**Hand-over after the visit to the tool-hire chain**

They hire to small builders and market traders who work where there is no mains. They want a portable petrol generator that two people can lift off a van, start and plug into. With their sister companies and our own dealers we should plan for 50,000 a year.

What they need:

- 2.2 kW all day at 230 V, 50 Hz. The voltage must stay within 10 % of 230 V from no load to full load, because customers plug in chargers as well as mixers.
- Two sockets for ordinary earthed plugs (CEE 7/3, 16 A).
- An eight-hour shift at about half load without refuelling. They reckon on 1.6 litres an hour, so 13 litres of usable petrol.
- It goes into their rack bays: at most 650 mm long, 500 mm wide and 520 mm high, over everything that sticks out.
- At most 50 kg without fuel.
- It works outdoors in rain: IP23.
- Sets stand in the depot for months. One must then start and give voltage with no mains and nothing charged.
- Depots change spark plugs themselves, with a plug spanner 28 mm across that needs 110 mm of free length from the plug's seat. They won't take the machine apart for it.
- Crews grab it while it is still hot. A hand put to it from outside must not land on hot exhaust metal.

The price they will pay leaves us about 220 euros of factory cost, engine included. That is tight, and they would rather lose a feature than pay more.

Our shop is the usual one for small power equipment: machining, press and sheet work, tube work, welding, casting, plastics and rubber moulding, coil winding, electronics assembly, plating and painting. Regular suppliers cover engines, forgings, extrusions, castings, magnets, bearings, electrical gear, cable and fasteners.

## Design

### What the site asks of the machine

I rate the set at 2.5 kW, so that 2.2 kW all day isn't its limit. That is 10.9 A at 230 V, and a 12 A breaker protects it. At an alternator efficiency of about 0.8, the shaft must deliver 2,500 / (0.8 × 314 rad/s) = 10 Nm at 3,000 rpm. I size the drive for 13 Nm.

The other load is lifting. With fuel the set weighs about 57 kg, or 280 N at each end. I double that for a jerk.

### An open frame, because of the mass

A closed case would keep rain and hands out. In 0.8 mm steel round a machine of 585 × 450 × 463 mm, its sheet alone weighs 9.3 kg. The two tube hoops of an open frame weigh 2.4 kg. The case would bring the set to about 51 kg, even without the muffler's guard and before any duct or lining, so it loses.

The frame is two identical hoops of 25 × 1.2 mm tube, each with four bends of 60 mm radius, butt welded at the sills. Their top bars are the handles. With 560 N in the middle of a 425 mm span, the stress is 560 × 425 / 4 / 510 mm³ = 117 MPa, which S235 carries. Rolled rails tie the uprights, and two hat sections carry the machine.

### Two poles and one bearing

Two poles give 50 Hz at 3,000 rpm. Four poles would turn at 1,500 rpm and need twice the torque, hence a much larger engine. I buy a 196 cm³ generator engine with a 1:5 taper shaft, governor, choke and recoil starter.

An alternator with two bearings and a coupling would need a second end housing and more length. The cost aim decides against it. The rotor shaft sits on the engine's taper, drawn up by an M8 through bolt, and one 6203 bearing carries the far end. With 10 kN in the bolt and a friction of 0.12, the taper is pressed with 45.7 kN at a mean radius of 8.65 mm, and holds 0.12 × 45.7 kN × 8.65 mm = 47 Nm. The bearing has 2.5 mm of float in its housing for length errors and heat.

### Voltage with nothing charged

An inverter would hold the voltage well, but puts the full 2.5 kW through electronics that the cost aim can't bear. A capacitor-excited alternator is cheap, but its voltage follows speed and load, and ±10 % would be doubtful. I choose a wound rotor with slip rings and a small regulator that controls only the field current. Its transistor is to be a logic-level type, so that it starts on few volts; the board's parts aren't in the model yet.

The first volts must come from magnetism left in the rotor. Punching the rotor from the stator's 90 mm centre slug would save steel, but electrical steel keeps too little magnetism and would need a starting magnet. The rotor is therefore DC01, which serves because its field is steady. The stator's field alternates, so its sheets are M400-50A.

Both cores are 220 sheets of 0.5 mm, 110 mm long. The 228-turn main winding, with a winding factor of about 0.8, needs 230 / (4.44 × 50 × 228 × 0.8) = 5.7 mWb. Half of that passes the 17 mm rim behind the slots, at about 1.5 T.

The air gap is 0.5 mm. The stator is centred by 4 mm deep registers in the engine's bell and the rear housing, with 0.04 mm of play on the diameter. Four M6 bolts clamp it between them.

### Rain and fingers at the alternator

The fan draws air in at the rear and throws it out through the bell. A drawn steel cover closes the rear with slots 4.5 mm wide, well under the 12.5 mm ball of IP2X. Behind it the regulator is potted and the output studs have their own cover.

### Thirteen litres above the carburettor

A tank beside the machine would hold much of its fuel below the carburettor and need a pump, or take the front, where the panel belongs. The tank goes on top, with its floor 79 mm above the carburettor's barb, so fuel falls by itself.

Walls of 478 × 372 mm and 99 mm from crown to floor enclose 17.6 litres. Draft, crown and a recess take some of it, and 0.5 litre stays as air, which leaves 15.1 litres. The halves are drawn from 0.8 mm DC01 and seam welded. Four rubber pads carry them, with grommets on top.

The recess is for the spark plug, which leans back under the tank. Under a flat floor a 28 mm spanner would have about 99 mm. A recess 22 mm deep gives it about 124 mm.

### Shaking and heat

Engine and alternator are one rigid unit on four slanted rubber mounts, so the rubber works in shear and compression together.

The muffler lies behind the alternator, with its tail pipe away from the panel. Its chambers hold 2.6 litres, 13 times the engine's displacement. A guard of two drawn halves encloses it with both pipes. It stands 12 mm off the back and the side towards the alternator, where it leaves 18 mm to the engine's bell, 11 mm off the underside, and 21 mm off the top, to clear the exhaust flange. Air passes through slots 6 mm wide, and the side towards the alternator has none but the bracket's. The tail pipe ends 7 mm behind a 30 mm outlet. A springy bracket holds the muffler at the rear mount, with a fork that takes up tolerances along the crankshaft.

### Panel and wiring

The panel spans the front between the uprights. Its devices sit in fields sunk 9 mm, so that switch, meter, breaker and sockets stay below its face. Each socket has a sprung lid, which stands 7 mm off the field's floor when shut. Its frame, the panel and the socket's flange are held by the same two screws. A flame-retardant ABS box encloses the mains terminals behind it.

### Making 50,000 a year

- **Sheet parts** are blanked, and drawn or bent. The drawn ones need rounded edges, and their holes are pierced last.
- **Laminations** come from compound dies, one stroke each, so slots and bore run true.
- **The rear housing** is die-cast A380. Both its seats are bored in one holding, since they set the air gap.
- **Fan, bobbins, cap, strainer, boxes and air cleaner** are injection moulded, with draft and even walls.
- **The rotor shaft** is turned from thick-walled C45 tube, which leaves the bolt's bore ready.
- **Bought:** engine, mounts, bearing, slip rings and brushes, panel devices, fuel cock, gauge and fasteners.

### Order of assembly

1. Weld and coat the frame; bolt on the feet.
2. Build the rotor and the stator. Draw the rotor onto the engine's taper, slide the stator over it, then fit the rear housing and its four bolts.
3. Fit brushes, terminals, regulator and end cover, then the muffler with the inner half of its guard, the outer half, air cleaner and mounts.
4. Slide the unit in through one end of the frame, lower it and fit the nuts.
5. Fit the wired panel, then the tank with cock and gauge, the strainer, the hose and the cap.
6. Run every set, adjust its voltage, and test load, insulation and earth.

### Check against the brief

- **2.2 kW, 230 V ± 10 %, 50 Hz:** to be tested. The 2.5 kW rating isn't shown yet: it takes 2.5 / 0.8 = 3.1 kW at the shaft, and the 4.8 kW engine's continuous power at 3,000 rpm and the windings' heating have to be worked out before release.
- **Two CEE 7/3 sockets:** met.
- **13 litres:** met, 15.1 litres.
- **650 × 500 × 520 mm:** met, 585 × 450 × 463 mm. Cap and starter grip stay inside the tubes; the pulled choke adds 5 mm to the length.
- **50 kg dry:** met, 45.7 kg.
- **IP23:** to be tested. No vent of the alternator is wider than 6 mm, which stops fingers. The plain slots are the doubt in rain; if water reaches the windings through them, they need hoods. The sockets have sprung lids, since water in them can give a shock; with a plug in, the lid only leans on it, so the rain test must include plugs.
- **Voltage after storage:** to be tested. I estimate 5 to 9 V from the rotor's magnetism. With an ordinary transistor, whose gate opens at 2 to 4 V, the regulator would need 4 to 6 V, and the weakest rotor would be marginal. The logic-level one opens at 1 to 2 V, so the regulator needs 3 to 4 V. Each set must still show on its test run that it builds up, and a test after months of storage has to prove it.
- **Spark plug:** about 124 mm against 110 mm; to be tested on the bought engine.
- **Hot exhaust:** met for the muffler and the inlet pipe by the guard's shape; still open at the tail pipe, the guard's bolts and the bracket. A guard on the back, top and underside alone would leave the end faces, the side towards the alternator and both pipes bare, so the two halves enclose them all. Their slots are 6 mm wide, too narrow for a finger. But a fingertip fits the 30 mm outlet and reaches the tail pipe 7 mm behind it, so the outlet needs a collar that keeps fingers off. The guard's bolts sit in steel posts welded to the shell, and the bracket comes out of the guard towards the alternator, so both carry heat outside; the bolt heads need insulating caps and the bracket a shield. The guard adds 1.3 kg and holds heat in, so the heat run must include it and show how hot its own outside, the bolt heads and the bracket get.
- **220 euros:** not costed, so still open; parts, work and the engine's price have to be added up before release. The single bearing, the small regulator, the identical hoops and the bought engine serve it; the full guard and the socket lids add to it.

One more weak spot: the muffler stands about 50 mm from the stator, with only the guard's inner half between them. A heat run must confirm the winding's temperature. The guard's upper slots also let hot air rise to the tank's floor, 60 mm above them, so the same run must show that the petrol stays cool enough. If winding or petrol gets too hot, a heat shield must go between it and the guard.

design.py (build123d, millimetres) builds the pieces and their assembly, and ends with product, the parts list, where each made piece names the folder of its shop programs. Its other words: bodies: what moves as one, the first standing still; joins: how the copies of a body hold; joints: a tree, each at 0 in the pose drawn; holds_by: the pair that keeps a setting, or hand, or load; stops: copies that meet at the end of a range; cables: drawn only; order: each copy with the way it comes from, and how far; show: about six seconds of the product at work; comes_out: pulls right out; yearly: how many are made in a year; spec: the ratings, loads, sizes and flows of such a product. Part 1 of 3:

FILE: design.py
"""Portable gasoline generator, open frame, 2.5 kW, 230 V, 50 Hz."""
from math import cos, radians, sin, sqrt, tan

from build123d import *


# Frame
TUBE, TUBE_WALL, TUBE_BEND = 25, 1.2, 60
FRAME_X, FRAME_Y, FRAME_LOW, FRAME_TOP = 280, 212.5, 22.5, 450  # tube centres
RAIL_T, RAIL_TOP, RAIL_DEEP, RAIL_SHORT = 1.2, 373, 22, 8.5
SIDE_RAIL_H, END_RAIL_H = 20, 32
PLATE_T, WELD_NUT_H, FRAME_EARTH_Y = 2, 5, 120  # base members, gussets and tabs
SLEEVE_D, SLEEVE_L, RUBBER_BORE = 9, 8, 8.7  # spacers that take the bolts' force through rubber
BASE_XS, BASE_TOP, BASE_WEB, COPE_RELIEF = (-159, 174), 32, 26, 1.25
BASE_SECTION = [(-40, -18), (-BASE_WEB, -18), (-BASE_WEB, -1), (BASE_WEB, -1), (BASE_WEB, -18), (40, -18)]
BASE_LEN = 2 * (FRAME_Y - sqrt((TUBE / 2) ** 2 - (BASE_TOP - PLATE_T - FRAME_LOW) ** 2))  # top and flanges reach the sill tubes
GUSSET = [(-28, 10), (-28, 26), (-20, 30), (1, 30), (30, 1), (30, -20), (26, -28), (10, -28)]
FOOT_Y, FOOT_SIZE, FOOT_H, FOOT_TOP = 185, (42, 28), BASE_TOP - PLATE_T, SLEEVE_L + 1  # rubber feet
MOUNT_Y, MOUNT_STEP, MOUNT_H, MOUNT_LEAN = 83, 17, 17, 35

# Tank
TANK_T, TANK_SIZE, TANK_CORNER, TANK_DRAFT = 0.8, (478, 372), 24, 4
TANK_FLANGE, TANK_UP, CROWN_R, CROWN_FLAT, CROWN_FALL = (530, 406), 63, 1500, 130, 12
TANK_DOWN = 36  # makes 15 litres at the fill mark
RECESS_Y, RECESS_R, RECESS_DEEP, RECESS_SLOPE = 155, 28, 22, 30  # over the spark plug
TANK_BOLT_X, TANK_BOLT_Y, GROMMET_D, RUBBER_D, RUBBER_T = FRAME_X - 26, FRAME_Y - 26, 13, 20, 4  # the seam weld passes inside the holes
RUBBER_SEAT = SLEEVE_L / 2 - TANK_T  # pad and grommet are squeezed by a fifth
SEAM_Z = RAIL_TOP + PLATE_T + RUBBER_SEAT + TANK_T
NECK_Z, NECK_D, NECK_H, NECK_T, NECK_FLANGE, NECK_BORE, FILLER_D = 61.5, 74, 8, 1, 86, 48, 40  # under the cap
CAP_D, CAP_H, CAP_WALL, CAP_TURN = 90, 9, 2.5, 133
PLUG_D, LUG_R, LUG_W, LUG_T, LUG_RAMP, LUG_LAND, STOP_DEEP, STOP_ANGLE = 46, 27.5, 15, 3, 1, 3.5, 2.2, 22.5  # bayonet with 5 degree ramps
SEAL_T, SEAL_SQUEEZE, SEAL_ROOT, LIP_R = 3.3, 0.8, 1.5, 31.5
VENT_SIZE, CAP_FOAM_D, CAP_FOAM_T = (2, 0.8), 40, 6
STRAINER_H, STRAINER_RADII, STRAINER_WALL, STRAINER_FEET, FILL_MARK, GAUZE_T = 60, (17, 14.5), 1.5, 2.5, 10.5, 0.2
GAUGE_X, GAUGE_Z, GAUGE_HOLE = -147, 57, 32
OUTLET_X, OUTLET_H, OUTLET_SEAL, COCK_OUT, COCK_DROP, HOSE_D, HOSE_BORE = -205, 12, 1.5, 17, 33, 9, 5  # outlet and hose
OUTLET_BORE, OUTLET_SEAT, UNION_D, UNION_GRIP, UNION_COLLAR = 6, 1.2, 14, 8, 3  # M14x1 union; its seal is squeezed by a fifth

# Panel: x from its middle, heights from its lower edge
PANEL_T, PANEL_SIZE, PANEL_Y, PANEL_Z, PANEL_LIP = 0.8, (532, 147), -214, 205, 14
FIELD_DEEP, FIELD_SLOPE = 9, 45
FIELDS = [[(-244.5, 22, 12), (-168, 85, 36), (-168, 137, 27), (-244.5, 122, 28)], [(-222, 17, 13), (235, 17, 14), (222, 133, 105), (-20, 133, 520)]]  # x, height, radius
PANEL_SCREWS = [(x, h) for x in (-256, 256) for h in (41, 120)]
ROW_H, SWITCH_AT, EARTH_AT = 69, (-211, 97), (201, 43)
METER_AT, BREAKER_AT, SOCKETS_AT = (-3, ROW_H), (59, ROW_H), [(113, ROW_H), (162, ROW_H)]
SWITCH_CUT, METER_CUT, BREAKER_CUT, SOCKET_CUT = (19, 26), (52, 44), (38, 39), 43
SOCKET_FLANGE, SOCKET_SCREWS, SOCKET_DEEP, EAR_T = 48, [(-19, -19), (19, 19)], 38, 3  # behind the panel
BOX_X, BOX_SIZE, BOX_DEEP, BOX_WALL, BOX_EAR, HARNESS_X, HARNESS_D, HARNESS_BORE = 76, (228, 58), 74, 2, 125, 70, 16, 5.6

# Engine and alternator: stations along x
AXIS_Y, AXIS_H = -55, 106
AXIS_Z = BASE_TOP + MOUNT_H + AXIS_H
STARTER_X, SHROUD_X, CASE_X, COVER_X, BELL_X = -275, -232, -158, -56, -10
SHROUD_R, BELL_R, CYLINDER_X, CYLINDER_LEAN, FOOT_EDGE, ENGINE_FOOT = 105, 99, -105, 25, 95, 20
CARB_AT, CARB_STUDS, PORT_X, PORT_AT, PORT_STUDS = (160, 77), 43, -45, (180, 60), 58  # from the crank axis
STAY_AT, CARB_STUD = (116, 14), 11  # third fixing of the air cleaner
FUEL_AT, CHOKE_AT, CHOKE_OUT, FILLER_AT = (130, 92), (103, 159), -268, (-92, -56, -24)
PLUG_SEAT, PLUG_LEAN, PLUG_OUT = (168, 26), 35, 24  # along and off the cylinder's axis
GUIDE_AT, PULL = (-55, 50, -238), Vector(-4, 2, -6.5).normalized()
TAPER_X, TAPER_D, TAPER_LEN, TAPER, CRANK_THREAD = -5, 20, 25, 1 / 5, 28  # generator crankshaft, taper 1:5, M8
CORE_X, CORE_LEN, STATOR_D, STATOR_BORE, AIR_GAP, REGISTER = 58, 110, 160, 90, 0.5, 4
SHEET, SEAMS = 0.5, 6  # both cores are stacked to their length under a press, within one sheet
SHEETS = round(CORE_LEN / SHEET)
SLOTS, SLOT_R, SLOT_SIZE, END_TURN, WRAP_T = 30, 55, (16, 5.5), 25, 0.5
WRAP_LEN, WRAP_BORE, REGISTER_D = CORE_LEN - 2 * REGISTER - 1, STATOR_D + 0.1, STATOR_D + 0.04
POLE_W, SHOE_AT, SHOE_W, COIL_SPAN, COIL_W, COIL_OUT = 42, 27, 66, (4, 32), 13, 16.5
BOBBIN_T, BOBBIN_H, BOBBIN_HUB, CHEEK, PEG_GRID, PEG_D = 2, 17, 15.8, (2.5, 52), (66, 32), 4
SHAFT_X, SHAFT_BORE, FAN_SEAT, CORE_SEAT, RING_SEAT, BEARING_SEAT = -3, 10, 28, 25, 22, 17
RING_X, BEARING_X, SHAFT_END, SHAFT_CHAMFER, PRESS = 201, 220, 232.5, 0.4, 0.05
BEARING_D, BEARING_W, RING_D, THROUGH_LEN = 40, 12, 32, 230  # 6203
FAN_X, FAN_D, FAN_W, FAN_T, FAN_BLADES, FAN_SCREWS = 6, 146, 18, 2.5, 16, [(-38.5, 0), (38.5, 0)]
FAN_POST = CORE_X - BOBBIN_H - FAN_X

# Rear housing: z from its open end
HOUSING_X, HOUSING_R, HOUSING_LEN = CORE_X + CORE_LEN - REGISTER, 83.5, 63
WEB_Z, WEB_T, HUB_Z, HUB_R, HUB_LEN, BOSS_Z = 33, 3, 55, 25, 18.5, 45
LEAD_IN, BEARING_FLOAT, LUG_ROOT, LUG_WALL, LUG_SEAT, LAND_R = 0.5, 2.5, 26, 3.5, 5, 76
STAY_R, STAY_ANGLES, LUG_LEN, LEG_LEN, PAD_T = 92, (65, 115, 245, 295), 34, 20, 9
LEG_BRACE = [(65, -101, 1.5), (61.5, -101, 1.5), (44, -81.5, 0.5), (41, -85, 0.5)]  # x, y, radius: ties a leg's heel to the lug beside it
RIB_ANGLES, WINDOW_ANGLES = (60, 120, 240, 300), (0, 20, 78, 102, 135, 170, 190, 258, 282, 340)
VENT_ANGLES = [side + way * a for side, way in ((180, 1), (0, -1)) for a in range(8, 56, 7)]
POSTS, BLOCK_SCREWS, AVR_SCREWS = [(-34, 59), (34, -59)], [(-52, -32), (-52, 32)], [(46, -36), (46, 36)]
BRUSH_SCREW, EARTH_SCREW, HARNESS_AT = (0, 40), (-47, -50), (-52, 20)
COVER_T, COVER_LEN, COVER_LAP = 0.8, 29, 4
POST_Z, POST_CORE = HOUSING_LEN - COVER_LAP + COVER_LEN - COVER_T, 39
AVR_LEADS, LEAD_PITCH = {"J1": (67, -15), "J2": (67, 15), "J3": (69, 0)}, 4.6  # excitation, sensing and field leads
TRIMMER_AT, TRIMMER_SIZE = (40.5, 24), (9.6, 4.9)
AVR_RADII, AVR_ANGLE, AVR_WALL, AVR_DEEP, AVR_SEAT, AVR_TOWER, BOARD_T, RESIN_TOP = (29, 77), 51, 2, 16, 5, 10, 1.6, 14.5

# Muffler and air cleaner
MUFFLER_X, MUFFLER_LEN, MUFFLER_SIZE, MUFFLER_T, MUFFLER_RIM = 0, 205, (170, 100), 1, 12
PIPE, PIPE_WALL, PIPE_OFF, PIPE_LEN, FLANGE_T, GASKET_T = 25, 1.5, 40, 100, 6, 1.5
BAFFLE_X, TAIL_OUT, BRACKET_T, BRACKET_W, BRACKET_REACH, FORK_W, FORK_PLAY = 95, 35, 2.5, 22, 19, 9, 2.5
GUARD_T, GUARD_GAP, GUARD_BOLT_X, GUARD_RIM = 0.8, 12, 70, 1  # the rims of its halves stay 2 mm apart
GUARD_X, GUARD_UP, GUARD_SIZE, GUARD_OUTLET, BLADE_TOP = 99, 5, (298, 204), 30, -62  # it encloses the muffler and both pipes
CLEANER_X, CLEANER_AT, CLEANER_SIZE, CLEANER_CORNER, CLEANER_WALL = -260, (150, 23), (110, 200), 14, 2
CLEANER_DEEP, LID_DEEP, LID_RIBS, ELEMENT_T, CLIP_LUG = 24, 19, [(y, 8) for y in range(14, 80, 16)] + [(-12, 28)], 12, (22.6, 15, 2.2)
SKIRT_PLAY, SKIRT_T, SKIRT_LAP = 0.3, 1.8, 3
ELEMENT_SEAT, BARS, BAR_LEN, PARTITION, INTAKE_SEAT = 8, (-75, -30, 22, 86), 70, -30, 1  # the foam is squeezed by a third
CLIP_T, CLIP_W, CLIP_LEN, CLIP_BEND, CLIP_CURL, CLIP_PRELOAD = 0.6, 18, 10, 2.4, 240, 0.3
CLIP_AT, CLIP_BAR, CLIP_FLATS, CLIP_PLAY = (CLEANER_SIZE[1] / 2 + 8, 8.5), 4.7, 3.9, 0.3  # the bar that a clip swings on

# Bought parts
ENGINE_STUD, ALTERNATOR_STUD, STUD_DOWN = 30, 23, 12  # of the mounts
GUIDE_LEN, BARB_LEN = 24, 16
CASE = [(-80, -66, 26), (80, -66, 26), (92, 30, 40), (40, 84, 30), (-50, 84, 36), (-82, 20, 60)]
CASE_BOLTS = [(-76, -64), (-82, 14), (-48, 78), (40, 82), (90, 20), (76, -64)]
COCK_FACE, BARB_AT = 35, 16
SWITCH_WELL, BREAKER_WELL, ROCK = (16, 23), (32, 35), 14
TAB_LEN, DEVICE_DEEP, DEVICE_TABS, SOCKET_TABS, NEEDLE_AT = 7, 26, [(0, 8), (0, -8)], [(0, 8), (0, -8), (10, 0)], (0, -13, 1.5)  # backs of the panel devices
RING_LEN, RING_TRACKS, TRACK_W, BRUSH_W = BEARING_X - RING_X - 0.5, (4.5, 13.5), 7, 4
BRUSH_H, BLOCK_POLES = 18.5, (-12, 12)
LID_SEAT, LID_PIN, LID_TIP = 2, (26, 4.5), 27  # sprung lids of the sockets
HEX = {4: (7, 3.2), 8: (13, 5.3)}  # across flats, height
FLANGED = {5: (8, 11.8, 5.4, 5), 6: (10, 14.2, 6.6, 6), 8: (13, 17.9, 8.1, 8)}  # DIN 6921 and 6923: across flats, flange, head, nut
PITCH = {4: 0.7, 5: 0.8, 6: 1, 8: 1.25}

UP = (Align.CENTER, Align.CENTER, Align.MIN)
DOWN = (Align.CENTER, Align.CENTER, Align.MAX)


def polar(r, angle):
    return r * cos(radians(angle)), r * sin(radians(angle))


def rounded(corners):
    """An outline through (x, y, radius) corners."""
    with BuildSketch() as s:
        with BuildLine():
            FilletPolyline(*[c[:2] for c in corners], radius=[c[2] for c in corners], close=True)
        make_face()
    return s.sketch


def bent(line, t, r):
    """The section of a bent sheet about its middle line, with inner radius r."""
    with BuildSketch() as s:
        with BuildLine():
            FilletPolyline(*line, radius=r + t / 2)
        trace(line_width=t)
    return s.sketch


def turned(*profile):
    """A round body about z from (radius, z) points."""
    with BuildPart() as p:
        with BuildSketch(Plane.XZ):
            Polygon(*profile, align=None)
        revolve(axis=Axis.Z)
    return p.part


def pan(outline, depth, edge, draft, inset, foot=0, crown=None):
    """What a drawn or moulded wall encloses, inset from its outer face; with a foot radius it stands on a flat flange."""
    with BuildPart() as p:
        with BuildSketch(Plane.XY.offset(-inset)):
            add(outline)
            if inset:
                offset(amount=-inset * tan(radians(45 - draft / 2)))
        extrude(amount=depth, taper=draft)
        if crown:
            add(crown, mode=Mode.INTERSECT)
        sides = [e for f in p.faces() if 0 <= f.normal_at().Z < 0.5 for e in f.edges()]
        fillet([e for e in p.edges() if e in sides and e.bounding_box().min.Z > 1], edge - inset)
        if foot:
            size = outline.bounding_box().size
            with Locations((0, 0, -inset)):
                Box(size.X + 120, size.Y + 120, 20, align=DOWN)
            flange = p.faces().filter_by(Plane.XY).sort_by(Axis.Z)[1]
            fillet(flange.inner_wires()[0].edges(), foot + inset)
    return p.part


def floor_edges(part):
    """The inside corners round the lowest face that looks up."""
    return part.faces().filter_by(Plane.XY).sort_by(Axis.Z)[1].edges()


def piped(line, d, wall, r):
    """A tube bent along a line."""
    with BuildPart() as p:
        with BuildLine() as path:
            FilletPolyline(*line, radius=r)
        with BuildSketch(Plane(line[0], z_dir=Vector(line[1]) - Vector(line[0]))):
            Circle(d / 2)
            Circle(d / 2 - wall, mode=Mode.SUBTRACT)
        sweep(path=path.wire())
    return p.part


# ---------------------------------------------------------------- frame
HOOP_LINE = [(0, -FRAME_Y, FRAME_LOW), (-FRAME_X, -FRAME_Y, FRAME_LOW), (-FRAME_X, -FRAME_Y, FRAME_TOP),
             (-FRAME_X, FRAME_Y, FRAME_TOP), (-FRAME_X, FRAME_Y, FRAME_LOW), (0, FRAME_Y, FRAME_LOW)]
BASE_HOLES = [(AXIS_Y + s * (MOUNT_Y + MOUNT_STEP), 9) for s in (-1, 1)] + [(y, 6.6) for y in (-FOOT_Y, FOOT_Y, FRAME_EARTH_Y)]


def make_hoop():
    return piped(HOOP_LINE, TUBE, TUBE_WALL, TUBE_BEND)


def rail_section(high):
    t = RAIL_T / 2
    return [(RAIL_DEEP, t - high), (t, t - high), (t, -t), (RAIL_DEEP, -t)]


def make_rail(span, high):
    """A channel whose flanges are coped to the uprights at -span and +span."""
    with BuildPart() as p:
        extrude(Plane.YZ * bent(rail_section(high), RAIL_T, RAIL_T), span - RAIL_SHORT, both=True)
        with BuildSketch(), Locations((-span, TUBE), (span, TUBE)):
            SlotCenterToCenter(TUBE, TUBE, rotation=90)
        extrude(amount=high, both=True, mode=Mode.SUBTRACT)
    return p.part


def make_side_rail():
    return make_rail(FRAME_X, SIDE_RAIL_H)


def make_end_rail():
    return make_rail(FRAME_Y, END_RAIL_H)


def make_base_member():
    """A hat section whose webs are coped to the sill tubes."""
    with BuildPart() as p:
        extrude(Plane.YZ * bent(BASE_SECTION, PLATE_T, PLATE_T), BASE_LEN / 2, both=True)
        with GridLocations(BASE_LEN, 2 * BASE_WEB, 2, 2):
            Box(2 * COPE_RELIEF, 3 * PLATE_T, BASE_TOP, align=DOWN, mode=Mode.SUBTRACT)
        with Locations((0, 0, FRAME_LOW - BASE_TOP)), GridLocations(2 * FRAME_Y, 0, 2, 1):
            Cylinder(TUBE / 2, 4 * BASE_WEB, rotation=(90, 0, 0), mode=Mode.SUBTRACT)
        for x, d in BASE_HOLES:
            with Locations((x, 0)):
                Hole(d / 2)
    return p.part


def nut_plate(outline):
    """A plate that takes an M6 weld nut under its origin."""
    with BuildPart() as p:
        extrude(outline, PLATE_T, dir=(0, 0, 1))
        Hole(3.5)
    return p.part


def make_gusset():
    return nut_plate(rounded([(x, y, 3) for x, y in GUSSET]))


def make_panel_tab():
    reach = FRAME_X - TUBE / 2 - PANEL_SCREWS[-1][0]
    return nut_plate(rounded([(-9, -12, 6), (reach, -12, 1), (reach, 12, 1), (-9, 12, 6)]))


def make_foot():
    with BuildPart() as p:
        with BuildSketch():
            RectangleRounded(*FOOT_SIZE, 5)
        extrude(amount=FOOT_H, taper=2)
        Cone(10, 9, FOOT_H - FOOT_TOP, align=UP, mode=Mode.SUBTRACT)
        Hole(RUBBER_BORE / 2)
    return p.part


# ---------------------------------------------------------------- tank
TANK_OUTLINE, NECK_OUTLINE = RectangleRounded(*TANK_SIZE, TANK_CORNER), Circle(NECK_D / 2)
TANK_BOLTS = [(x * TANK_BOLT_X, y * TANK_BOLT_Y) for x, y in ((1, 1), (-1, 1), (-1, -1), (1, -1))]


def tank_top_form(inset):
    top, side = TANK_UP - inset, TANK_SIZE[1] / 2 + 10
    low = top - (side - CROWN_FLAT) * tan(radians(CROWN_FALL))
    section = rounded([(-side, -60, 1), (side, -60, 1), (side, low, 1), (CROWN_FLAT, top, 20), (-CROWN_FLAT, top, 20), (-side, low, 1)])
    centre = Axis((0, 0, TANK_UP - CROWN_R), (0, 1, 0))
    with BuildPart() as crown:
        revolve((Plane.YZ * section).rotate(centre, -12), centre, 24)
    with BuildPart() as p:
        add(pan(TANK_OUTLINE, TANK_UP + 5, 5, TANK_DRAFT, inset, 4, crown.part))
        with Locations((0, 0, NECK_Z - inset)):  # flat seat of the neck
            Cone(NECK_FLANGE / 2 + 2, NECK_FLANGE / 2 + 14, 4, align=UP, mode=Mode.SUBTRACT)
        with Locations((GAUGE_X, 0, GAUGE_Z - inset)):  # level seat of the gauge
            Cone(27, 57, 10, align=UP, mode=Mode.SUBTRACT)
            Cone(57, 27, 10, align=DOWN)
    return p.part


def tank_bottom_form(inset):
    """The floor has a recess at the back, where the spanner goes onto the spark plug."""
    floor, r = TANK_DOWN - inset, RECESS_R + inset * tan(radians(RECESS_SLOPE / 2))
    rim, far = r + RECESS_DEEP / tan(radians(RECESS_SLOPE)), TANK_SIZE[0] + 50
    with BuildPart() as crown:
        with BuildSketch(Plane.XZ) as section:
            Polygon((0, -10), (far, -10), (far, floor), (rim, floor), (r, floor - RECESS_DEEP), (0, floor - RECESS_DEEP), align=None)
            fillet(section.vertices().filter_by_position(Axis.X, r - 1, r + 1), 25 + inset)
            fillet(section.vertices().filter_by_position(Axis.X, rim - 1, rim + 1), 25 - inset)
        revolve(axis=Axis.Z)
    return pan(TANK_OUTLINE, TANK_DOWN + 5, 8, TANK_DRAFT, inset, 4, Pos(CYLINDER_X, -RECESS_Y) * Rot(0, 0, -90) * crown.part)


TANK_TOP_HOLES = [(0, 0, FILLER_D), (GAUGE_X, 0, GAUGE_HOLE)] + [(*at, GROMMET_D) for at in TANK_BOLTS]
TANK_BOTTOM_HOLES = [(OUTLET_X, 0, OUTLET_BORE + 2)] + [(*at, GROMMET_D) for at in TANK_BOLTS]


def tank_half(form, holes):
    with BuildPart() as p:
        add(form(0))
        add(form(TANK_T), mode=Mode.SUBTRACT)
        with BuildSketch():
            RectangleRounded(*TANK_FLANGE, 14)
            for x, y, d in holes:
                with Locations((x, y)):
                    Circle(d / 2, mode=Mode.SUBTRACT)
        extrude(amount=100, both=True, mode=Mode.INTERSECT)
    return p.part


def make_tank_top():
    return tank_half(tank_top_form, TANK_TOP_HOLES)


def make_tank_bottom():
    return tank_half(tank_bottom_form, TANK_BOTTOM_HOLES)


def make_tank_pad():
    with BuildPart() as p:
        Cylinder(RUBBER_D / 2, RUBBER_T, align=UP)
        Hole(RUBBER_BORE / 2)
    return p.part


def make_tank_grommet():
    with BuildPart() as p:
        Cylinder(RUBBER_D / 2, RUBBER_T, align=UP)
        Cylinder(GROMMET_D / 2, 2 * TANK_T, align=DOWN)
        Hole(RUBBER_BORE / 2)
    return p.part

def neck_form(inset):
    with BuildPart() as p:
        add(pan(NECK_OUTLINE, NECK_H - NECK_T, 3.2, 3, inset, 2))
        with Locations((0, 0, NECK_H - NECK_T - STOP_DEEP - inset)), PolarLocations(LUG_R - 2, 2, -STOP_ANGLE):
            Cone(0.6 + inset / 2, 3.6 + inset / 2, 3, align=UP, mode=Mode.SUBTRACT)  # stops of the bayonet
    return p.part


def neck_mouth():
    with BuildSketch() as s:
        Circle(NECK_BORE / 2)
        RectangleRounded(2 * LUG_R + 2, LUG_W + 1.5, 1, rotation=CAP_TURN - 1.5)  # the lugs stand under it at the opening stop
    return s.sketch


def make_neck():
    with BuildPart() as p:
        add(neck_form(0))
        add(neck_form(NECK_T), mode=Mode.SUBTRACT)
        Cylinder(NECK_FLANGE / 2, 40, mode=Mode.INTERSECT)
        extrude(neck_mouth(), NECK_H, mode=Mode.SUBTRACT)
    return p.part


def cap_form(inset):
    with BuildSketch() as lobed:
        Circle(CAP_D / 2)
        with PolarLocations(CAP_D / 2 + 12, 10):
            Circle(15, mode=Mode.SUBTRACT)
        fillet(lobed.vertices(), 6)
    return pan(lobed.sketch, CAP_H, 3.2, 2, inset)

def make_cap():
    with BuildPart() as p:
        add(cap_form(0))
        add(cap_form(CAP_WALL), mode=Mode.SUBTRACT)
        with Locations((0, 0, CAP_H - CAP_WALL)):  # locates the plug
            Cylinder(PLUG_D / 2 - 2.1, 1.5, align=DOWN)
            Cylinder(PLUG_D / 2 - 3.5, 1.5, align=DOWN, mode=Mode.SUBTRACT)
        with Locations((CAP_FOAM_D / 2 - 3, 0, CAP_H - CAP_WALL + VENT_SIZE[1])):  # the vent runs over the seal and opens under the skirt
            Box(LIP_R - CAP_FOAM_D / 2 + 4, VENT_SIZE[0], 3, align=(Align.MIN, Align.CENTER, Align.MAX), mode=Mode.SUBTRACT)
    return p.part


PLUG_H, PLUG_FLOOR = LUG_T + NECK_T + SEAL_T - SEAL_SQUEEZE, 2


def make_cap_plug():
    """Two lugs climb under the neck as the cap turns clockwise; the cup holds the vent's foam."""
    with BuildPart() as p:
        with BuildSketch(Plane.YZ):
            Polygon((-LUG_W / 2, 0), (LUG_W / 2, 0), (LUG_W / 2, LUG_T), (LUG_W / 2 - LUG_LAND, LUG_T), (-LUG_W / 2, LUG_T - LUG_RAMP), align=None)
        lug = extrude(amount=LUG_R)
        add(lug, rotation=(0, 0, 180))
        Cylinder(LUG_R, PLUG_H, align=UP, mode=Mode.INTERSECT)
        Cone(PLUG_D / 2, PLUG_D / 2 - 0.1, PLUG_H, align=UP)
        with Locations((0, 0, PLUG_FLOOR)):
            Cone(PLUG_D / 2 - 2.2, PLUG_D / 2 - 2, PLUG_H, align=UP, mode=Mode.SUBTRACT)
        fillet(floor_edges(p), 0.7)
        with Locations((-CAP_FOAM_D / 3, 0)):
            Hole(0.75)
    return p.part


def make_cap_foam():
    with BuildPart() as p:
        Cylinder(CAP_FOAM_D / 2, CAP_FOAM_T, align=UP)
    return p.part


def make_cap_seal():
    """The root is stretched over the plug, and the lip bends on the neck."""
    bore, under = PLUG_D / 2 - 0.6, SEAL_T - SEAL_ROOT
    return turned((bore, SEAL_T), (LIP_R - 2, SEAL_T), (LIP_R + 0.7, 1.2), (LIP_R + 0.7, 0.6), (LIP_R + 0.3, 0), (LIP_R - 0.3, 0), (LIP_R - 3, under), (bore, under))


def strainer_cone(out, start, end):
    """The strainer's taper between two depths, out from its inside."""
    r0, r1 = (STRAINER_RADII[0] + out + (STRAINER_RADII[1] - STRAINER_RADII[0]) * z / STRAINER_H for z in (start, end))
    return turned((0, start), (r0, start), (r1, end), (0, end))


def make_strainer_gauze():
    with BuildPart() as p:
        add(strainer_cone(GAUZE_T, FILL_MARK / 2, STRAINER_H - STRAINER_WALL))
        add(strainer_cone(0, 0, STRAINER_H), mode=Mode.SUBTRACT)
    return p.part


def make_strainer():
    """A cage moulded onto the gauze. Air leaves between the feet of its flange; the collar's edge is the fill mark, with 0.5 litre of room above it."""
    rim, floor = FILLER_D / 2 + 3, STRAINER_H - STRAINER_WALL
    with BuildPart() as p:
        with BuildSketch(), PolarLocations(STRAINER_RADII[0], 6):
            Rectangle(8, 3.2)
        extrude(amount=STRAINER_H, taper=0.6)
        add(turned((0, 0), (FILLER_D / 2 - 0.3, 0), (STRAINER_RADII[1] + STRAINER_WALL, STRAINER_H), (0, STRAINER_H)), mode=Mode.INTERSECT)
        with PolarLocations(rim - 3, 6):
            Box(5, 3.4, STRAINER_FEET, align=UP)
        Cylinder(rim, STRAINER_WALL, align=UP)
        add(strainer_cone(STRAINER_WALL, 0, FILL_MARK))
        add(strainer_cone(GAUZE_T, floor, STRAINER_H))
        add([strainer_cone(0, 0, floor), make_strainer_gauze()], mode=Mode.SUBTRACT)
    return p.part


# ---------------------------------------------------------------- panel
def panel_form(inset):
    with BuildPart() as p:
        with Locations((0, PANEL_SIZE[1] / 2, -inset)):
            Box(PANEL_SIZE[0] + 40, PANEL_SIZE[1] - 2 * inset, 40, align=DOWN)
        fillet(p.edges().filter_by(Axis.X).group_by(Axis.Z)[-1], 3.2 - inset)
        for corners in FIELDS:
            with BuildSketch(Plane.XY.offset(-inset)):
                add(rounded(corners))
                if inset:
                    offset(amount=inset * tan(radians(45 - FIELD_SLOPE / 2)))
            extrude(amount=-FIELD_DEEP, taper=FIELD_SLOPE, mode=Mode.SUBTRACT)
            fillet(p.edges(Select.LAST).group_by(Axis.Z)[0], 1.6 + inset)
        face = p.faces().sort_by(Axis.Z)[-1]
        fillet([e for w in face.inner_wires() for e in w.edges()], 2.4 - inset)
    return p.part


def panel_cutouts():
    with BuildSketch() as s:
        for at, size in ((SWITCH_AT, SWITCH_CUT), (METER_AT, METER_CUT), (BREAKER_AT, BREAKER_CUT)):
            with Locations(at):
                RectangleRounded(*size, 1)
        with Locations(*SOCKETS_AT):
            Circle(SOCKET_CUT / 2)
        with Locations(*[(x + u, h + v) for x, h in SOCKETS_AT for u, v in SOCKET_SCREWS]):
            Circle(2.25)
        with Locations(*PANEL_SCREWS):
            Circle(3.5)
        with Locations(EARTH_AT):
            Circle(3.3)
    return s.sketch


def make_panel():
    with BuildPart() as p:
        add(panel_form(0))
        add(panel_form(PANEL_T), mode=Mode.SUBTRACT)
        Box(PANEL_SIZE[0], 400, 2 * PANEL_LIP, mode=Mode.INTERSECT)
        extrude(panel_cutouts(), -PANEL_LIP, mode=Mode.SUBTRACT)
    return p.part


BOX_OUTLINE = RectangleRounded(*BOX_SIZE, 6)


def box_form(inset):
    return pan(BOX_OUTLINE, BOX_DEEP, 4, 1.5, inset)


def make_panel_box():
    with BuildPart() as p:
        with BuildSketch():
            SlotCenterToCenter(2 * BOX_EAR, 16)
        extrude(amount=EAR_T)
        add(box_form(0))
        add(box_form(BOX_WALL), mode=Mode.SUBTRACT)
        with Locations((-BOX_EAR, 0), (BOX_EAR, 0)):
            Hole(2.25)
        with Locations((HARNESS_X, 0)):
            Hole(HARNESS_D / 2)
    return p.part


# ---------------------------------------------------------------- alternator
def stator_slots():
    with BuildSketch() as s, PolarLocations(SLOT_R, SLOTS):
        SlotOverall(*SLOT_SIZE)
    return s.sketch


def make_stator_lamination():
    with BuildPart() as p:
        with BuildSketch():
            Circle(STATOR_D / 2)
            Circle(STATOR_BORE / 2, mode=Mode.SUBTRACT)
            add(stator_slots(), mode=Mode.SUBTRACT)
            with PolarLocations(STATOR_BORE / 2 + 1, SLOTS):
                Rectangle(6, 2.5, mode=Mode.SUBTRACT)
            with PolarLocations(STATOR_D / 2 + 1, SEAMS, 30):  # the grooves line up the slots, and take the welds along the stack
                Circle(2.5, mode=Mode.SUBTRACT)
        extrude(amount=SHEET)
    return p.part


def make_stator_winding():
    with BuildPart() as p:
        with BuildSketch(Plane.XZ), Locations((SLOT_R + 5, -END_TURN / 2), (SLOT_R + 5, CORE_LEN + END_TURN / 2)):
            RectangleRounded(22, END_TURN, 6)
        revolve(axis=Axis.Z)
        extrude(Plane.XY.offset(-6) * stator_slots(), CORE_LEN + 12)
    return p.part


def make_stator_wrap():
    with BuildPart() as p:
        Cylinder(WRAP_BORE / 2 + WRAP_T, WRAP_LEN, align=UP)
        Hole(WRAP_BORE / 2)
    return p.part


def poles(r, bore):
    with BuildSketch() as s:
        Circle(r)
        Rectangle(STATOR_BORE, SHOE_W, mode=Mode.INTERSECT)
        with Locations((0, POLE_W), (0, -POLE_W)):
            RectangleRounded(2 * SHOE_AT, POLE_W, 1, mode=Mode.SUBTRACT)
        Circle(bore / 2, mode=Mode.SUBTRACT)
    return s.sketch


def make_rotor_lamination():
    """The four holes line up the sheets on the stacking pins, and then take the bobbins' pegs."""
    with BuildPart() as p:
        extrude(poles(STATOR_BORE / 2 - AIR_GAP, CORE_SEAT), SHEET)
        with GridLocations(*PEG_GRID, 2, 2):
            Hole(PEG_D / 2)
    return p.part


def make_rotor_bobbin():
    """One at each end of the core: the end turns are wound between its hub and its cheeks. The cheeks' posts take the fan's screws."""
    with BuildPart() as p:
        extrude(poles(STATOR_BORE / 2 - 1.5, FAN_SEAT + 0.2), BOBBIN_T)
        fillet(p.edges().filter_by(Axis.X).group_by(Axis.Z)[-1].sort_by(SortBy.LENGTH)[-2:], 0.9)
        with BuildSketch(Plane.XY.offset(BOBBIN_T)):
            Circle(BOBBIN_HUB)
            with GridLocations(2 * COIL_SPAN[1] + CHEEK[0], 0, 2, 1):
                Rectangle(*CHEEK)
            with GridLocations(2 * COIL_SPAN[1] + 6, 0, 2, 1):
                Rectangle(4, 6)
            with Locations(*FAN_SCREWS):
                Circle(4.4)
        extrude(amount=BOBBIN_H - BOBBIN_T, taper=0.6)
        for y in (-12, 12):  # ribs behind the cheeks
            with BuildSketch(Plane.XY.offset(BOBBIN_T)), Locations((0, y)), GridLocations(2 * COIL_SPAN[1] + 10, 0, 2, 1):
                Rectangle(8, 2)
            extrude(amount=BOBBIN_H - BOBBIN_T, taper=0.6)
        Cone(FAN_SEAT / 2 + 0.1, FAN_SEAT / 2 + 0.3, BOBBIN_H, align=UP, mode=Mode.SUBTRACT)
        with Locations(*[(*at, BOBBIN_H) for at in FAN_SCREWS]):
            Cone(1.6, 1.75, BOBBIN_H - 3, align=DOWN, mode=Mode.SUBTRACT)
        with GridLocations(*PEG_GRID, 2, 2):
            Cylinder(PEG_D / 2 - 0.1, 3, align=DOWN)
    return p.part


def make_field_coil():
    """The sides lie under the pole shoe; the end turns lie in the bobbins."""
    inside = CORE_LEN + 2 * BOBBIN_T
    with BuildPart() as p:
        with BuildSketch(Plane.YZ.offset(COIL_SPAN[0])):
            RectangleRounded(POLE_W + 2 * COIL_W, CORE_LEN + 2 * COIL_OUT, 12)
            Rectangle(POLE_W, inside, mode=Mode.SUBTRACT)
        extrude(amount=COIL_SPAN[1] - COIL_SPAN[0])
        with Locations((SHOE_AT - 1, 0)):
            Box(SHOE_AT, STATOR_BORE, inside, align=(Align.MIN, Align.CENTER, Align.CENTER), mode=Mode.SUBTRACT)
        Cylinder(STATOR_BORE / 2 - 2, 2 * CORE_LEN, mode=Mode.INTERSECT)
        Hole(BOBBIN_HUB)
    return p.part


SHAFT_STEPS = [(FAN_SEAT, CORE_X), (CORE_SEAT + PRESS, CORE_X + CORE_LEN + 2), (CORE_SEAT - 2, RING_X),
               (RING_SEAT + PRESS, BEARING_X), (BEARING_SEAT + 0.01, SHAFT_END)]  # diameter, and the x to which it runs
SOCKET_END = TAPER_X + TAPER_LEN + 2


def taper_d(x):
    return TAPER_D - (x - TAPER_X) * TAPER


def make_rotor_shaft():
    """The seats of core and slip rings are knurled; they are drawn plain."""
    with BuildPart() as p:
        start = SHAFT_X
        for d, end in SHAFT_STEPS:
            with Locations((0, 0, start)):
                Cylinder(d / 2, end - start, align=UP)
            start = end
        rims = p.edges().filter_by(GeomType.CIRCLE).group_by(Axis.Z)
        chamfer([rims[k].sort_by(SortBy.RADIUS)[-1] for k in (0, 2, 4, 5)], SHAFT_CHAMFER)
        Hole(SHAFT_BORE / 2)
        with Locations((0, 0, SHAFT_X)):
            Cone(taper_d(SHAFT_X) / 2, taper_d(SOCKET_END) / 2, SOCKET_END - SHAFT_X, align=UP, mode=Mode.SUBTRACT)
    return p.part


def make_fan():
    """The shaft centres it, and two screws in its hollow posts hold it on the front bobbin."""
    with BuildPart() as p:
        Cylinder(FAN_D / 2, FAN_T, align=UP)
        Cone(FAN_SEAT / 2 + 3, FAN_SEAT / 2 + 2.7, FAN_W, align=UP)
        with BuildSketch(Plane.XY.offset(FAN_T)), PolarLocations(FAN_D / 2 - 20, FAN_BLADES):
            SlotOverall(38, 2.2)
        extrude(amount=FAN_W - FAN_T, taper=1)
        with Locations(*FAN_SCREWS):
            Cone(7.4, 6.6, FAN_POST, align=UP)
        fillet(floor_edges(p).sort_by(SortBy.LENGTH)[:-1], 0.7)
        Cone(FAN_SEAT / 2 + 0.25, FAN_SEAT / 2 + 0.05, FAN_W, align=UP, mode=Mode.SUBTRACT)
        with Locations(*FAN_SCREWS):
            Cone(5.2, 4.6, FAN_POST - FAN_T, align=UP, mode=Mode.SUBTRACT)
            Hole(2.25)
    return p.part


STAYS = [polar(STAY_R, a) for a in STAY_ANGLES]
HOUSING_TAPS = BLOCK_SCREWS + AVR_SCREWS + [EARTH_SCREW]
SEAT_Z = BEARING_X + BEARING_W + BEARING_FLOAT - HOUSING_X


def housing_room():
    """The inside, from the open end through the web to the bearing seat. Ribs under the lugs widen the land that bears on the core."""
    bore, seat = STATOR_D / 2, BEARING_D / 2
    with BuildPart() as p:
        add(turned((0, 0), (bore - 0.4, 0), (bore - 0.6, REGISTER - 0.5), (bore - 1.6, REGISTER - 0.5), (bore - 2.6, WEB_Z - 2), (bore - 4.6, WEB_Z), (HUB_R + 2, WEB_Z),
                   (HUB_R, HUB_Z), (seat - 0.3, HUB_Z), (seat - 0.8, SEAT_Z - 0.5), (16.2, SEAT_Z - 0.5), (16, HUB_Z + HUB_LEN), (0, HUB_Z + HUB_LEN)))
        with BuildSketch(Plane.XY.offset(REGISTER - 0.5)), Locations(*[Rot(0, 0, a + b) * Pos(LAND_R + 3, 0) for a in STAY_ANGLES for b in (-7, 0, 7)]):
            RectangleRounded(6, 4, 1.5)
        extrude(amount=WEB_Z - REGISTER + 0.5, taper=-1.5, mode=Mode.SUBTRACT)
    return p.part


def housing_lugs(inset, high):
    """The lugs of the stator bolts, or the hollows in them. They run up to the web, which takes their moment."""
    root, tip, half = HOUSING_R - LUG_WALL + inset, STAY_R + 7.5 - inset, LUG_ROOT / 2 - 1.4 * inset
    lug = rounded([(root, -half, 1.5), (tip, inset * 0.7 - 6.5, 6.5 - inset), (tip, 6.5 - inset * 0.7, 6.5 - inset), (root, half, 1.5)])
    return [extrude(Rot(0, 0, a) * lug, high, taper=1, mode=Mode.PRIVATE) for a in STAY_ANGLES]


def housing_casting():
    end_r, floor, sole = HOUSING_R - HOUSING_LEN * tan(radians(1)), WEB_Z + WEB_T, -AXIS_H - 0.8
    with BuildPart() as p:
        add(turned((0, 0), (HOUSING_R, 0), (end_r, HOUSING_LEN), (end_r - 2.4, HOUSING_LEN), (end_r - 3.2, floor + 1), (end_r - 4.2, floor), (0, floor)))
        with Locations((0, 0, floor)):
            with Locations(*HOUSING_TAPS):
                Cone(5.3, 5, BOSS_Z - floor, align=UP)
            with Locations(*POSTS):
                Cone(6, 5, POST_Z - floor, align=UP)
        fillet([w.edge() for w in p.faces().filter_by(Plane.XY).sort_by(Axis.Z)[1].inner_wires()], 1)
        with BuildSketch():  # legs
            add(rounded([(49, -65, 0.5), *LEG_BRACE, (60, sole, 6), (FOOT_EDGE, sole, 1.5), (FOOT_EDGE, PAD_T + 0.05 - AXIS_H, 1.5), (69, PAD_T + 0.05 - AXIS_H, 4), (54, -61, 0.5)]))
            mirror(about=Plane.YZ)
        extrude(amount=LEG_LEN, taper=1)
        add(housing_lugs(0, LUG_LEN))
        add(housing_lugs(LUG_WALL, LUG_LEN - LUG_SEAT), mode=Mode.SUBTRACT)
        with Locations(*[(*at, LUG_LEN) for at in STAYS]):
            Cone(2.7, 3, LUG_SEAT, align=DOWN, mode=Mode.SUBTRACT)
        with Locations((0, 0, HUB_Z)):
            Cone(HUB_R, HUB_R - 0.5, HUB_LEN, align=UP)
        for a in RIB_ANGLES:
            with BuildSketch(Plane.XY.offset(floor)), Locations(Rot(0, 0, a) * Pos(HUB_R + 5, 0)):
                SlotOverall(20, 5.5)
            extrude(amount=SEAT_Z - floor, taper=1.5)
        add(housing_room(), mode=Mode.SUBTRACT)
        with Locations((0, 0, WEB_Z)):
            with Locations(BRUSH_SCREW):
                Cone(4.7, 5, 10, align=DOWN)
                Cone(1.9, 1.6, 10, align=DOWN, mode=Mode.SUBTRACT)
            with Locations(*HOUSING_TAPS):
                Cone(1.9, 1.6, 10, align=UP, mode=Mode.SUBTRACT)
            with Locations(*POSTS):
                Cone(3.6, 2.6, POST_CORE, align=UP, mode=Mode.SUBTRACT)
        with Locations(*[(*at, POST_Z) for at in POSTS]):
            Cone(1.6, 1.9, 10, align=DOWN, mode=Mode.SUBTRACT)
        with BuildSketch(Plane.XY.offset(WEB_Z)), Locations(*[polar(66, a) for a in WINDOW_ANGLES]):
            Circle(7.5)
        extrude(amount=WEB_T, mode=Mode.SUBTRACT)
        for a in VENT_ANGLES:
            with BuildSketch(Plane.XY.offset(floor + 1.5)), Locations(Rot(0, 0, a) * Pos(HOUSING_R - 2, 0)):
                Rectangle(8, 4.5)
            extrude(amount=HOUSING_LEN - floor, taper=-1.5, mode=Mode.SUBTRACT)
    return p.part


def make_rear_housing():
    with BuildPart() as p:
        add(housing_casting())
        Cylinder(REGISTER_D / 2, REGISTER, align=UP, mode=Mode.SUBTRACT)
        Cylinder(BEARING_D / 2, SEAT_Z, align=UP, mode=Mode.SUBTRACT)
        for r, z in ((REGISTER_D / 2, 0), (BEARING_D / 2, HUB_Z)):
            with Locations((0, 0, z)):
                Cone(r + LEAD_IN, r, LEAD_IN, align=UP, mode=Mode.SUBTRACT)
        with Locations(*STAYS):
            Hole(3.3)
        with Locations(*HOUSING_TAPS, BRUSH_SCREW):
            Hole(2.5)
        with Locations(*[(*at, POST_Z) for at in POSTS]):
            Hole(2.5, POST_Z - WEB_Z - POST_CORE)
        with Locations(Plane.XZ.offset(AXIS_H)):  # soles, stud holes and nut seats
            Box(2 * FOOT_EDGE + 2, 2 * LEG_LEN + 2, 2, align=UP, mode=Mode.SUBTRACT)
            with Locations((-MOUNT_Y, LEG_LEN / 2), (MOUNT_Y, LEG_LEN / 2)):
                Hole(4.5, PAD_T + 2)
    return p.part


COVER_OUTLINE = Circle(HOUSING_R - (HOUSING_LEN - COVER_LAP) * tan(radians(1)) + 0.2 + COVER_T)


def cover_form(inset):
    return pan(COVER_OUTLINE, COVER_LEN + 10, 5, 0, inset).moved(Pos(0, 0, -10))


def cover_cutouts():
    with BuildSketch() as s:
        with PolarLocations(28, 14):
            SlotOverall(22, 4.5)
        with Locations(*[Rot(0, 0, a) * Pos(58, 0) for a in range(0, 360, 10) if a % 180 not in (110, 120, 130) and a not in (150, 160, 170)]):
            SlotOverall(26, 4.5)
        with Locations(*POSTS):
            Circle(2.75)
        with Locations(HARNESS_AT):
            Circle(HARNESS_D / 2)
    return s.sketch


def make_end_cover():
    with BuildPart() as p:
        add(cover_form(0))
        add(cover_form(COVER_T), mode=Mode.SUBTRACT)
        split(bisect_by=Plane.XY)
        extrude(cover_cutouts(), COVER_LEN, mode=Mode.SUBTRACT)
    return p.part


def crescent(inset):
    with BuildSketch() as s:
        Circle(AVR_RADII[1] - inset)
        Circle(AVR_RADII[0] + inset, mode=Mode.SUBTRACT)
        with Locations((inset / sin(radians(AVR_ANGLE)), 0)):
            Polygon((0, 0), polar(200, -AVR_ANGLE), polar(200, AVR_ANGLE), align=None, mode=Mode.INTERSECT)
        fillet(s.vertices(), 7 - inset)
    return s.sketch


def tray_room(top):
    return extrude(Plane.XY.offset(AVR_WALL) * crescent(0.3 + AVR_WALL), top - AVR_WALL, taper=-1, mode=Mode.PRIVATE)


def make_regulator_tray():
    """The board lies on the shoulders of two towers, which keep the screws out of the resin."""
    with BuildPart() as p:
        extrude(crescent(0.3), AVR_DEEP, taper=-1)
        add(tray_room(AVR_DEEP), mode=Mode.SUBTRACT)
        with Locations(*AVR_SCREWS):
            Cone(AVR_TOWER / 2 + 1.2, AVR_TOWER / 2 + 1, AVR_SEAT, align=UP)
            fillet(floor_edges(p), 0.7)
            Cone(AVR_TOWER / 2, AVR_TOWER / 2 - 0.3, AVR_DEEP, align=UP)
            Cone(2.7, 2.9, AVR_DEEP, align=UP, mode=Mode.SUBTRACT)
    return p.part


def make_regulator_board():
    with BuildPart() as p:
        extrude(crescent(AVR_WALL + 1), BOARD_T)
        with Locations(*AVR_SCREWS):
            Hole(AVR_TOWER / 2 + 0.1)
    return p.part

def make_potting():
    """It covers the board and its small parts, and holds the tall ones; the trimmer's screw stands out of it."""
    with BuildPart() as p:
        add(tray_room(RESIN_TOP))
        add([make_regulator_tray(), Pos(0, 0, AVR_SEAT) * make_regulator_board()], mode=Mode.SUBTRACT)
        with Locations(*AVR_SCREWS):
            Hole(3)
        with Locations((*TRIMMER_AT, AVR_SEAT)):
            Box(*TRIMMER_SIZE, AVR_DEEP, align=UP, mode=Mode.SUBTRACT)
    return p.part


# ---------------------------------------------------------------- muffler
MUFFLER_OUTLINE = SlotOverall(MUFFLER_SIZE[0] - 2 * MUFFLER_T, MUFFLER_SIZE[1] - 2 * MUFFLER_T, rotation=90)
END_HOLES = [(0, PIPE_OFF, PIPE + 0.2)]
BAFFLE_HOLES = [(x, y, 8) for x in (-18, 0, 18) for y in (-9, 9, 27, 45)]
INLET_X = PORT_X + GASKET_T


def make_muffler_shell():
    with BuildPart() as p:
        with BuildSketch():
            SlotOverall(*MUFFLER_SIZE, rotation=90)
            add(MUFFLER_OUTLINE, mode=Mode.SUBTRACT)
        extrude(amount=MUFFLER_LEN)
    return p.part

def dish_form(inset):
    return pan(MUFFLER_OUTLINE, MUFFLER_RIM + 10, 4, 0, inset).moved(Pos(0, 0, -10))


def dish(holes):
    with BuildPart() as p:
        add(dish_form(0))
        add(dish_form(MUFFLER_T), mode=Mode.SUBTRACT)
        split(bisect_by=Plane.XY)
        for x, y, d in holes:
            with Locations((x, y)):
                Hole(d / 2)
    return p.part


def make_muffler_end():
    return dish(END_HOLES)


def make_baffle():
    return dish(BAFFLE_HOLES)


def make_exhaust_pipe():
    with BuildPart() as p:
        Cylinder(PIPE / 2, PIPE_LEN, align=UP)
        Hole(PIPE / 2 - PIPE_WALL)
    return p.part


def port_plate(bore, t):
    with BuildPart() as p:
        with BuildSketch():
            SlotCenterToCenter(PORT_STUDS, 44, rotation=90)
            Circle(bore / 2, mode=Mode.SUBTRACT)
            with GridLocations(0, PORT_STUDS, 1, 2):
                Circle(4.5, mode=Mode.SUBTRACT)
        extrude(amount=t)
    return p.part


def make_exhaust_flange():
    return port_plate(PIPE + 0.2, FLANGE_T)


def make_exhaust_gasket():
    return port_plate(PIPE - 2, GASKET_T)


SADDLE = Vector(MOUNT_Y - PORT_AT[0], PORT_AT[1] - PIPE_OFF - (MUFFLER_SIZE[0] - MUFFLER_SIZE[1]) / 2 + AXIS_H - PAD_T)  # centre of the shell's lower round, from the bracket's foot
BRACKET_SECTION = [(-FORK_W, BRACKET_T / 2), (BRACKET_REACH, BRACKET_T / 2), (BRACKET_REACH, SADDLE.Y)]


def bracket_blade():
    r, half = MUFFLER_SIZE[1] / 2, BRACKET_W / 2
    with BuildSketch() as s:
        Polygon((half, 0), (half, 16), SADDLE + polar(r, -15), SADDLE, SADDLE + polar(r, -60), (-half, 10), (-half, 0), align=None)
        with Locations(SADDLE):
            Circle(r, mode=Mode.SUBTRACT)
        fillet(s.vertices().filter_by_position(Axis.Y, 1, SADDLE.Y), 1.5)
    return s.sketch


def bracket_fork():
    with BuildSketch() as s, Locations((0, FORK_PLAY - FORK_W)):
        SlotCenterToCenter(2 * FORK_W, FORK_W, rotation=90)
    return s.sketch


def make_muffler_bracket():
    """The fork slides under the rear mount's nut and takes up the tolerances along the crankshaft; the blade bends as the muffler grows hot."""
    with BuildPart() as p:
        extrude(Plane.YZ * bent(BRACKET_SECTION, BRACKET_T, BRACKET_T), -SADDLE.X, both=True)
        extrude(Plane.XZ * bracket_blade(), 2 * BRACKET_REACH, both=True, mode=Mode.INTERSECT)
        extrude(bracket_fork(), BRACKET_T, mode=Mode.SUBTRACT)
    return p.part


GUARD_OUTLINE, GUARD_DEEP = RectangleRounded(*GUARD_SIZE, 24), MUFFLER_SIZE[1] / 2 + GUARD_GAP + GUARD_T - GUARD_RIM


def guard_form(inset):
    return pan(GUARD_OUTLINE, GUARD_DEEP, 16, 2, inset)


def guard_half(up):
    """A drawn half with air slots above and below; up is 1 where its y points up, and -1 where it points down. Exhaust port and outlet lie on the parting plane."""
    with BuildPart() as p:
        add(guard_form(0))
        add(guard_form(GUARD_T), mode=Mode.SUBTRACT)
        with BuildSketch(Plane.XZ), Locations((0, 28)), GridLocations(88, 16, 2, 2):
            SlotOverall(72, 6)
        extrude(amount=GUARD_SIZE[1], both=True, mode=Mode.SUBTRACT)
        with BuildSketch(Plane.YZ), Locations((up * (PIPE_OFF - GUARD_UP), -GUARD_RIM)):
            SlotCenterToCenter(PORT_STUDS, 50)
        extrude(amount=-GUARD_SIZE[0], mode=Mode.SUBTRACT)
        with BuildSketch(Plane.YZ), Locations((-up * (PIPE_OFF + GUARD_UP), -GUARD_RIM)):
            Circle(GUARD_OUTLET / 2)
        extrude(amount=GUARD_SIZE[0], mode=Mode.SUBTRACT)
        with GridLocations(2 * GUARD_BOLT_X, 0, 2, 1):
            Hole(3.5)
    return p.part


def make_inner_guard():
    """The half beside the alternator; the bracket's blade passes through a slot that is open at the rim."""
    with BuildPart() as p:
        add(guard_half(1))
        with Locations((BASE_XS[1] + BRACKET_REACH - GUARD_X, BLADE_TOP)):
            Box(6, 60, 4 * GUARD_DEEP, align=(Align.CENTER, Align.MAX, Align.CENTER), mode=Mode.SUBTRACT)
    return p.part


def make_muffler_guard():
    """The outer half, with more air slots in its back."""
    with BuildPart() as p:
        add(guard_half(-1))
        with BuildSketch(), Locations((0, -36), (0, 36)), GridLocations(88, 16, 2, 2):
            SlotOverall(72, 6)
        extrude(amount=2 * GUARD_DEEP, mode=Mode.SUBTRACT)
    return p.part


# ---------------------------------------------------------------- air cleaner
CLEANER_OUTLINE = RectangleRounded(*CLEANER_SIZE, CLEANER_CORNER)
CLEANER_STUDS = [(CARB_AT[0] + s * CARB_STUDS / 2, CARB_AT[1]) for s in (-1, 1)] + [STAY_AT]
THROAT, *CLEANER_HOLES = (Vector(at) - Vector(CLEANER_AT) for at in (CARB_AT, *CLEANER_STUDS))


def cleaner_form(depth, inset):
    return pan(CLEANER_OUTLINE, depth, 7, 3, inset)


def clip_hinges():
    """At each end of the housing, a bar between two cheeks that keep the clip from sliding off. The open clip's curl snaps over the bar's flats."""
    y, z = CLIP_AT
    with BuildPart() as p:
        with BuildSketch(), GridLocations(CLIP_W + 2 * CLIP_PLAY + CLEANER_WALL, 0, 2, 1):
            Rectangle(CLEANER_WALL, 2 * (y + CLIP_BAR))
        extrude(amount=z + CLIP_BAR, taper=0.6)
        with BuildSketch(Plane.YZ), Locations((-y, z), (y, z)):
            Circle(CLIP_BAR / 2)
            Rectangle(CLIP_FLATS, 2 * CLIP_BAR, mode=Mode.INTERSECT)
        extrude(amount=(CLIP_W + CLEANER_WALL) / 2, both=True)
    return p.part


def cover_rim():
    """A skirt that laps over the housing, and at each end a lug with the ramp and bead that the clip snaps over."""
    end, top = CLEANER_SIZE[1] / 2 + CLIP_LUG[1], CLIP_LUG[2]
    with BuildPart() as p:
        with BuildSketch(Plane.XY.offset(-SKIRT_LAP)):
            offset(CLEANER_OUTLINE, SKIRT_PLAY + SKIRT_T)
        extrude(amount=SKIRT_LAP + CLEANER_WALL)
        with BuildSketch():
            offset(CLEANER_OUTLINE, SKIRT_PLAY)
            Rectangle(CLIP_LUG[0] + 2 * SKIRT_PLAY, 2 * end)
        extrude(amount=-SKIRT_LAP, mode=Mode.SUBTRACT)
        with BuildSketch(Plane.YZ):
            Polygon((0, 0), (end, 0), (end, 1.6), (end - 3.5, top + 0.8), (end - 5, top), (0, top), align=None)
            mirror(about=Plane.YZ)
        extrude(amount=CLIP_LUG[0] / 2, both=True)
    return p.part


def cleaner_half(depth, partition, fittings):
    """A tray with its fittings outside, and cross bars that pinch the element."""
    with BuildPart() as p:
        add(fittings)
        add(cleaner_form(depth, 0))
        add(cleaner_form(depth, CLEANER_WALL), mode=Mode.SUBTRACT)
        for y in BARS:
            with BuildPart():
                with BuildSketch(Plane.XY.offset(ELEMENT_SEAT / 2)), Locations((0, y)):
                    Rectangle(partition if y == PARTITION else BAR_LEN, 1)
                extrude(amount=depth, taper=-0.75)
                add(cleaner_form(depth, CLEANER_WALL / 2), mode=Mode.INTERSECT)
    return p.part


def make_cleaner_housing():
    """Air enters below the partition, and passes the element twice on its way to the throat."""
    with BuildPart() as p:
        add(cleaner_half(CLEANER_DEEP, CLEANER_SIZE[0], clip_hinges()))
        with Locations(CLEANER_HOLES[-1] + (0, 0, CLEANER_DEEP)):
            Cylinder(7, INTAKE_SEAT, align=UP)
        with Locations(THROAT):
            Hole(13)
        with Locations(*CLEANER_HOLES):
            Hole(SLEEVE_D / 2 + 0.1)
        with Locations((0, -48)), GridLocations(12, 0, 6, 1):  # air inlet
            Hole(4.5)
    return p.part
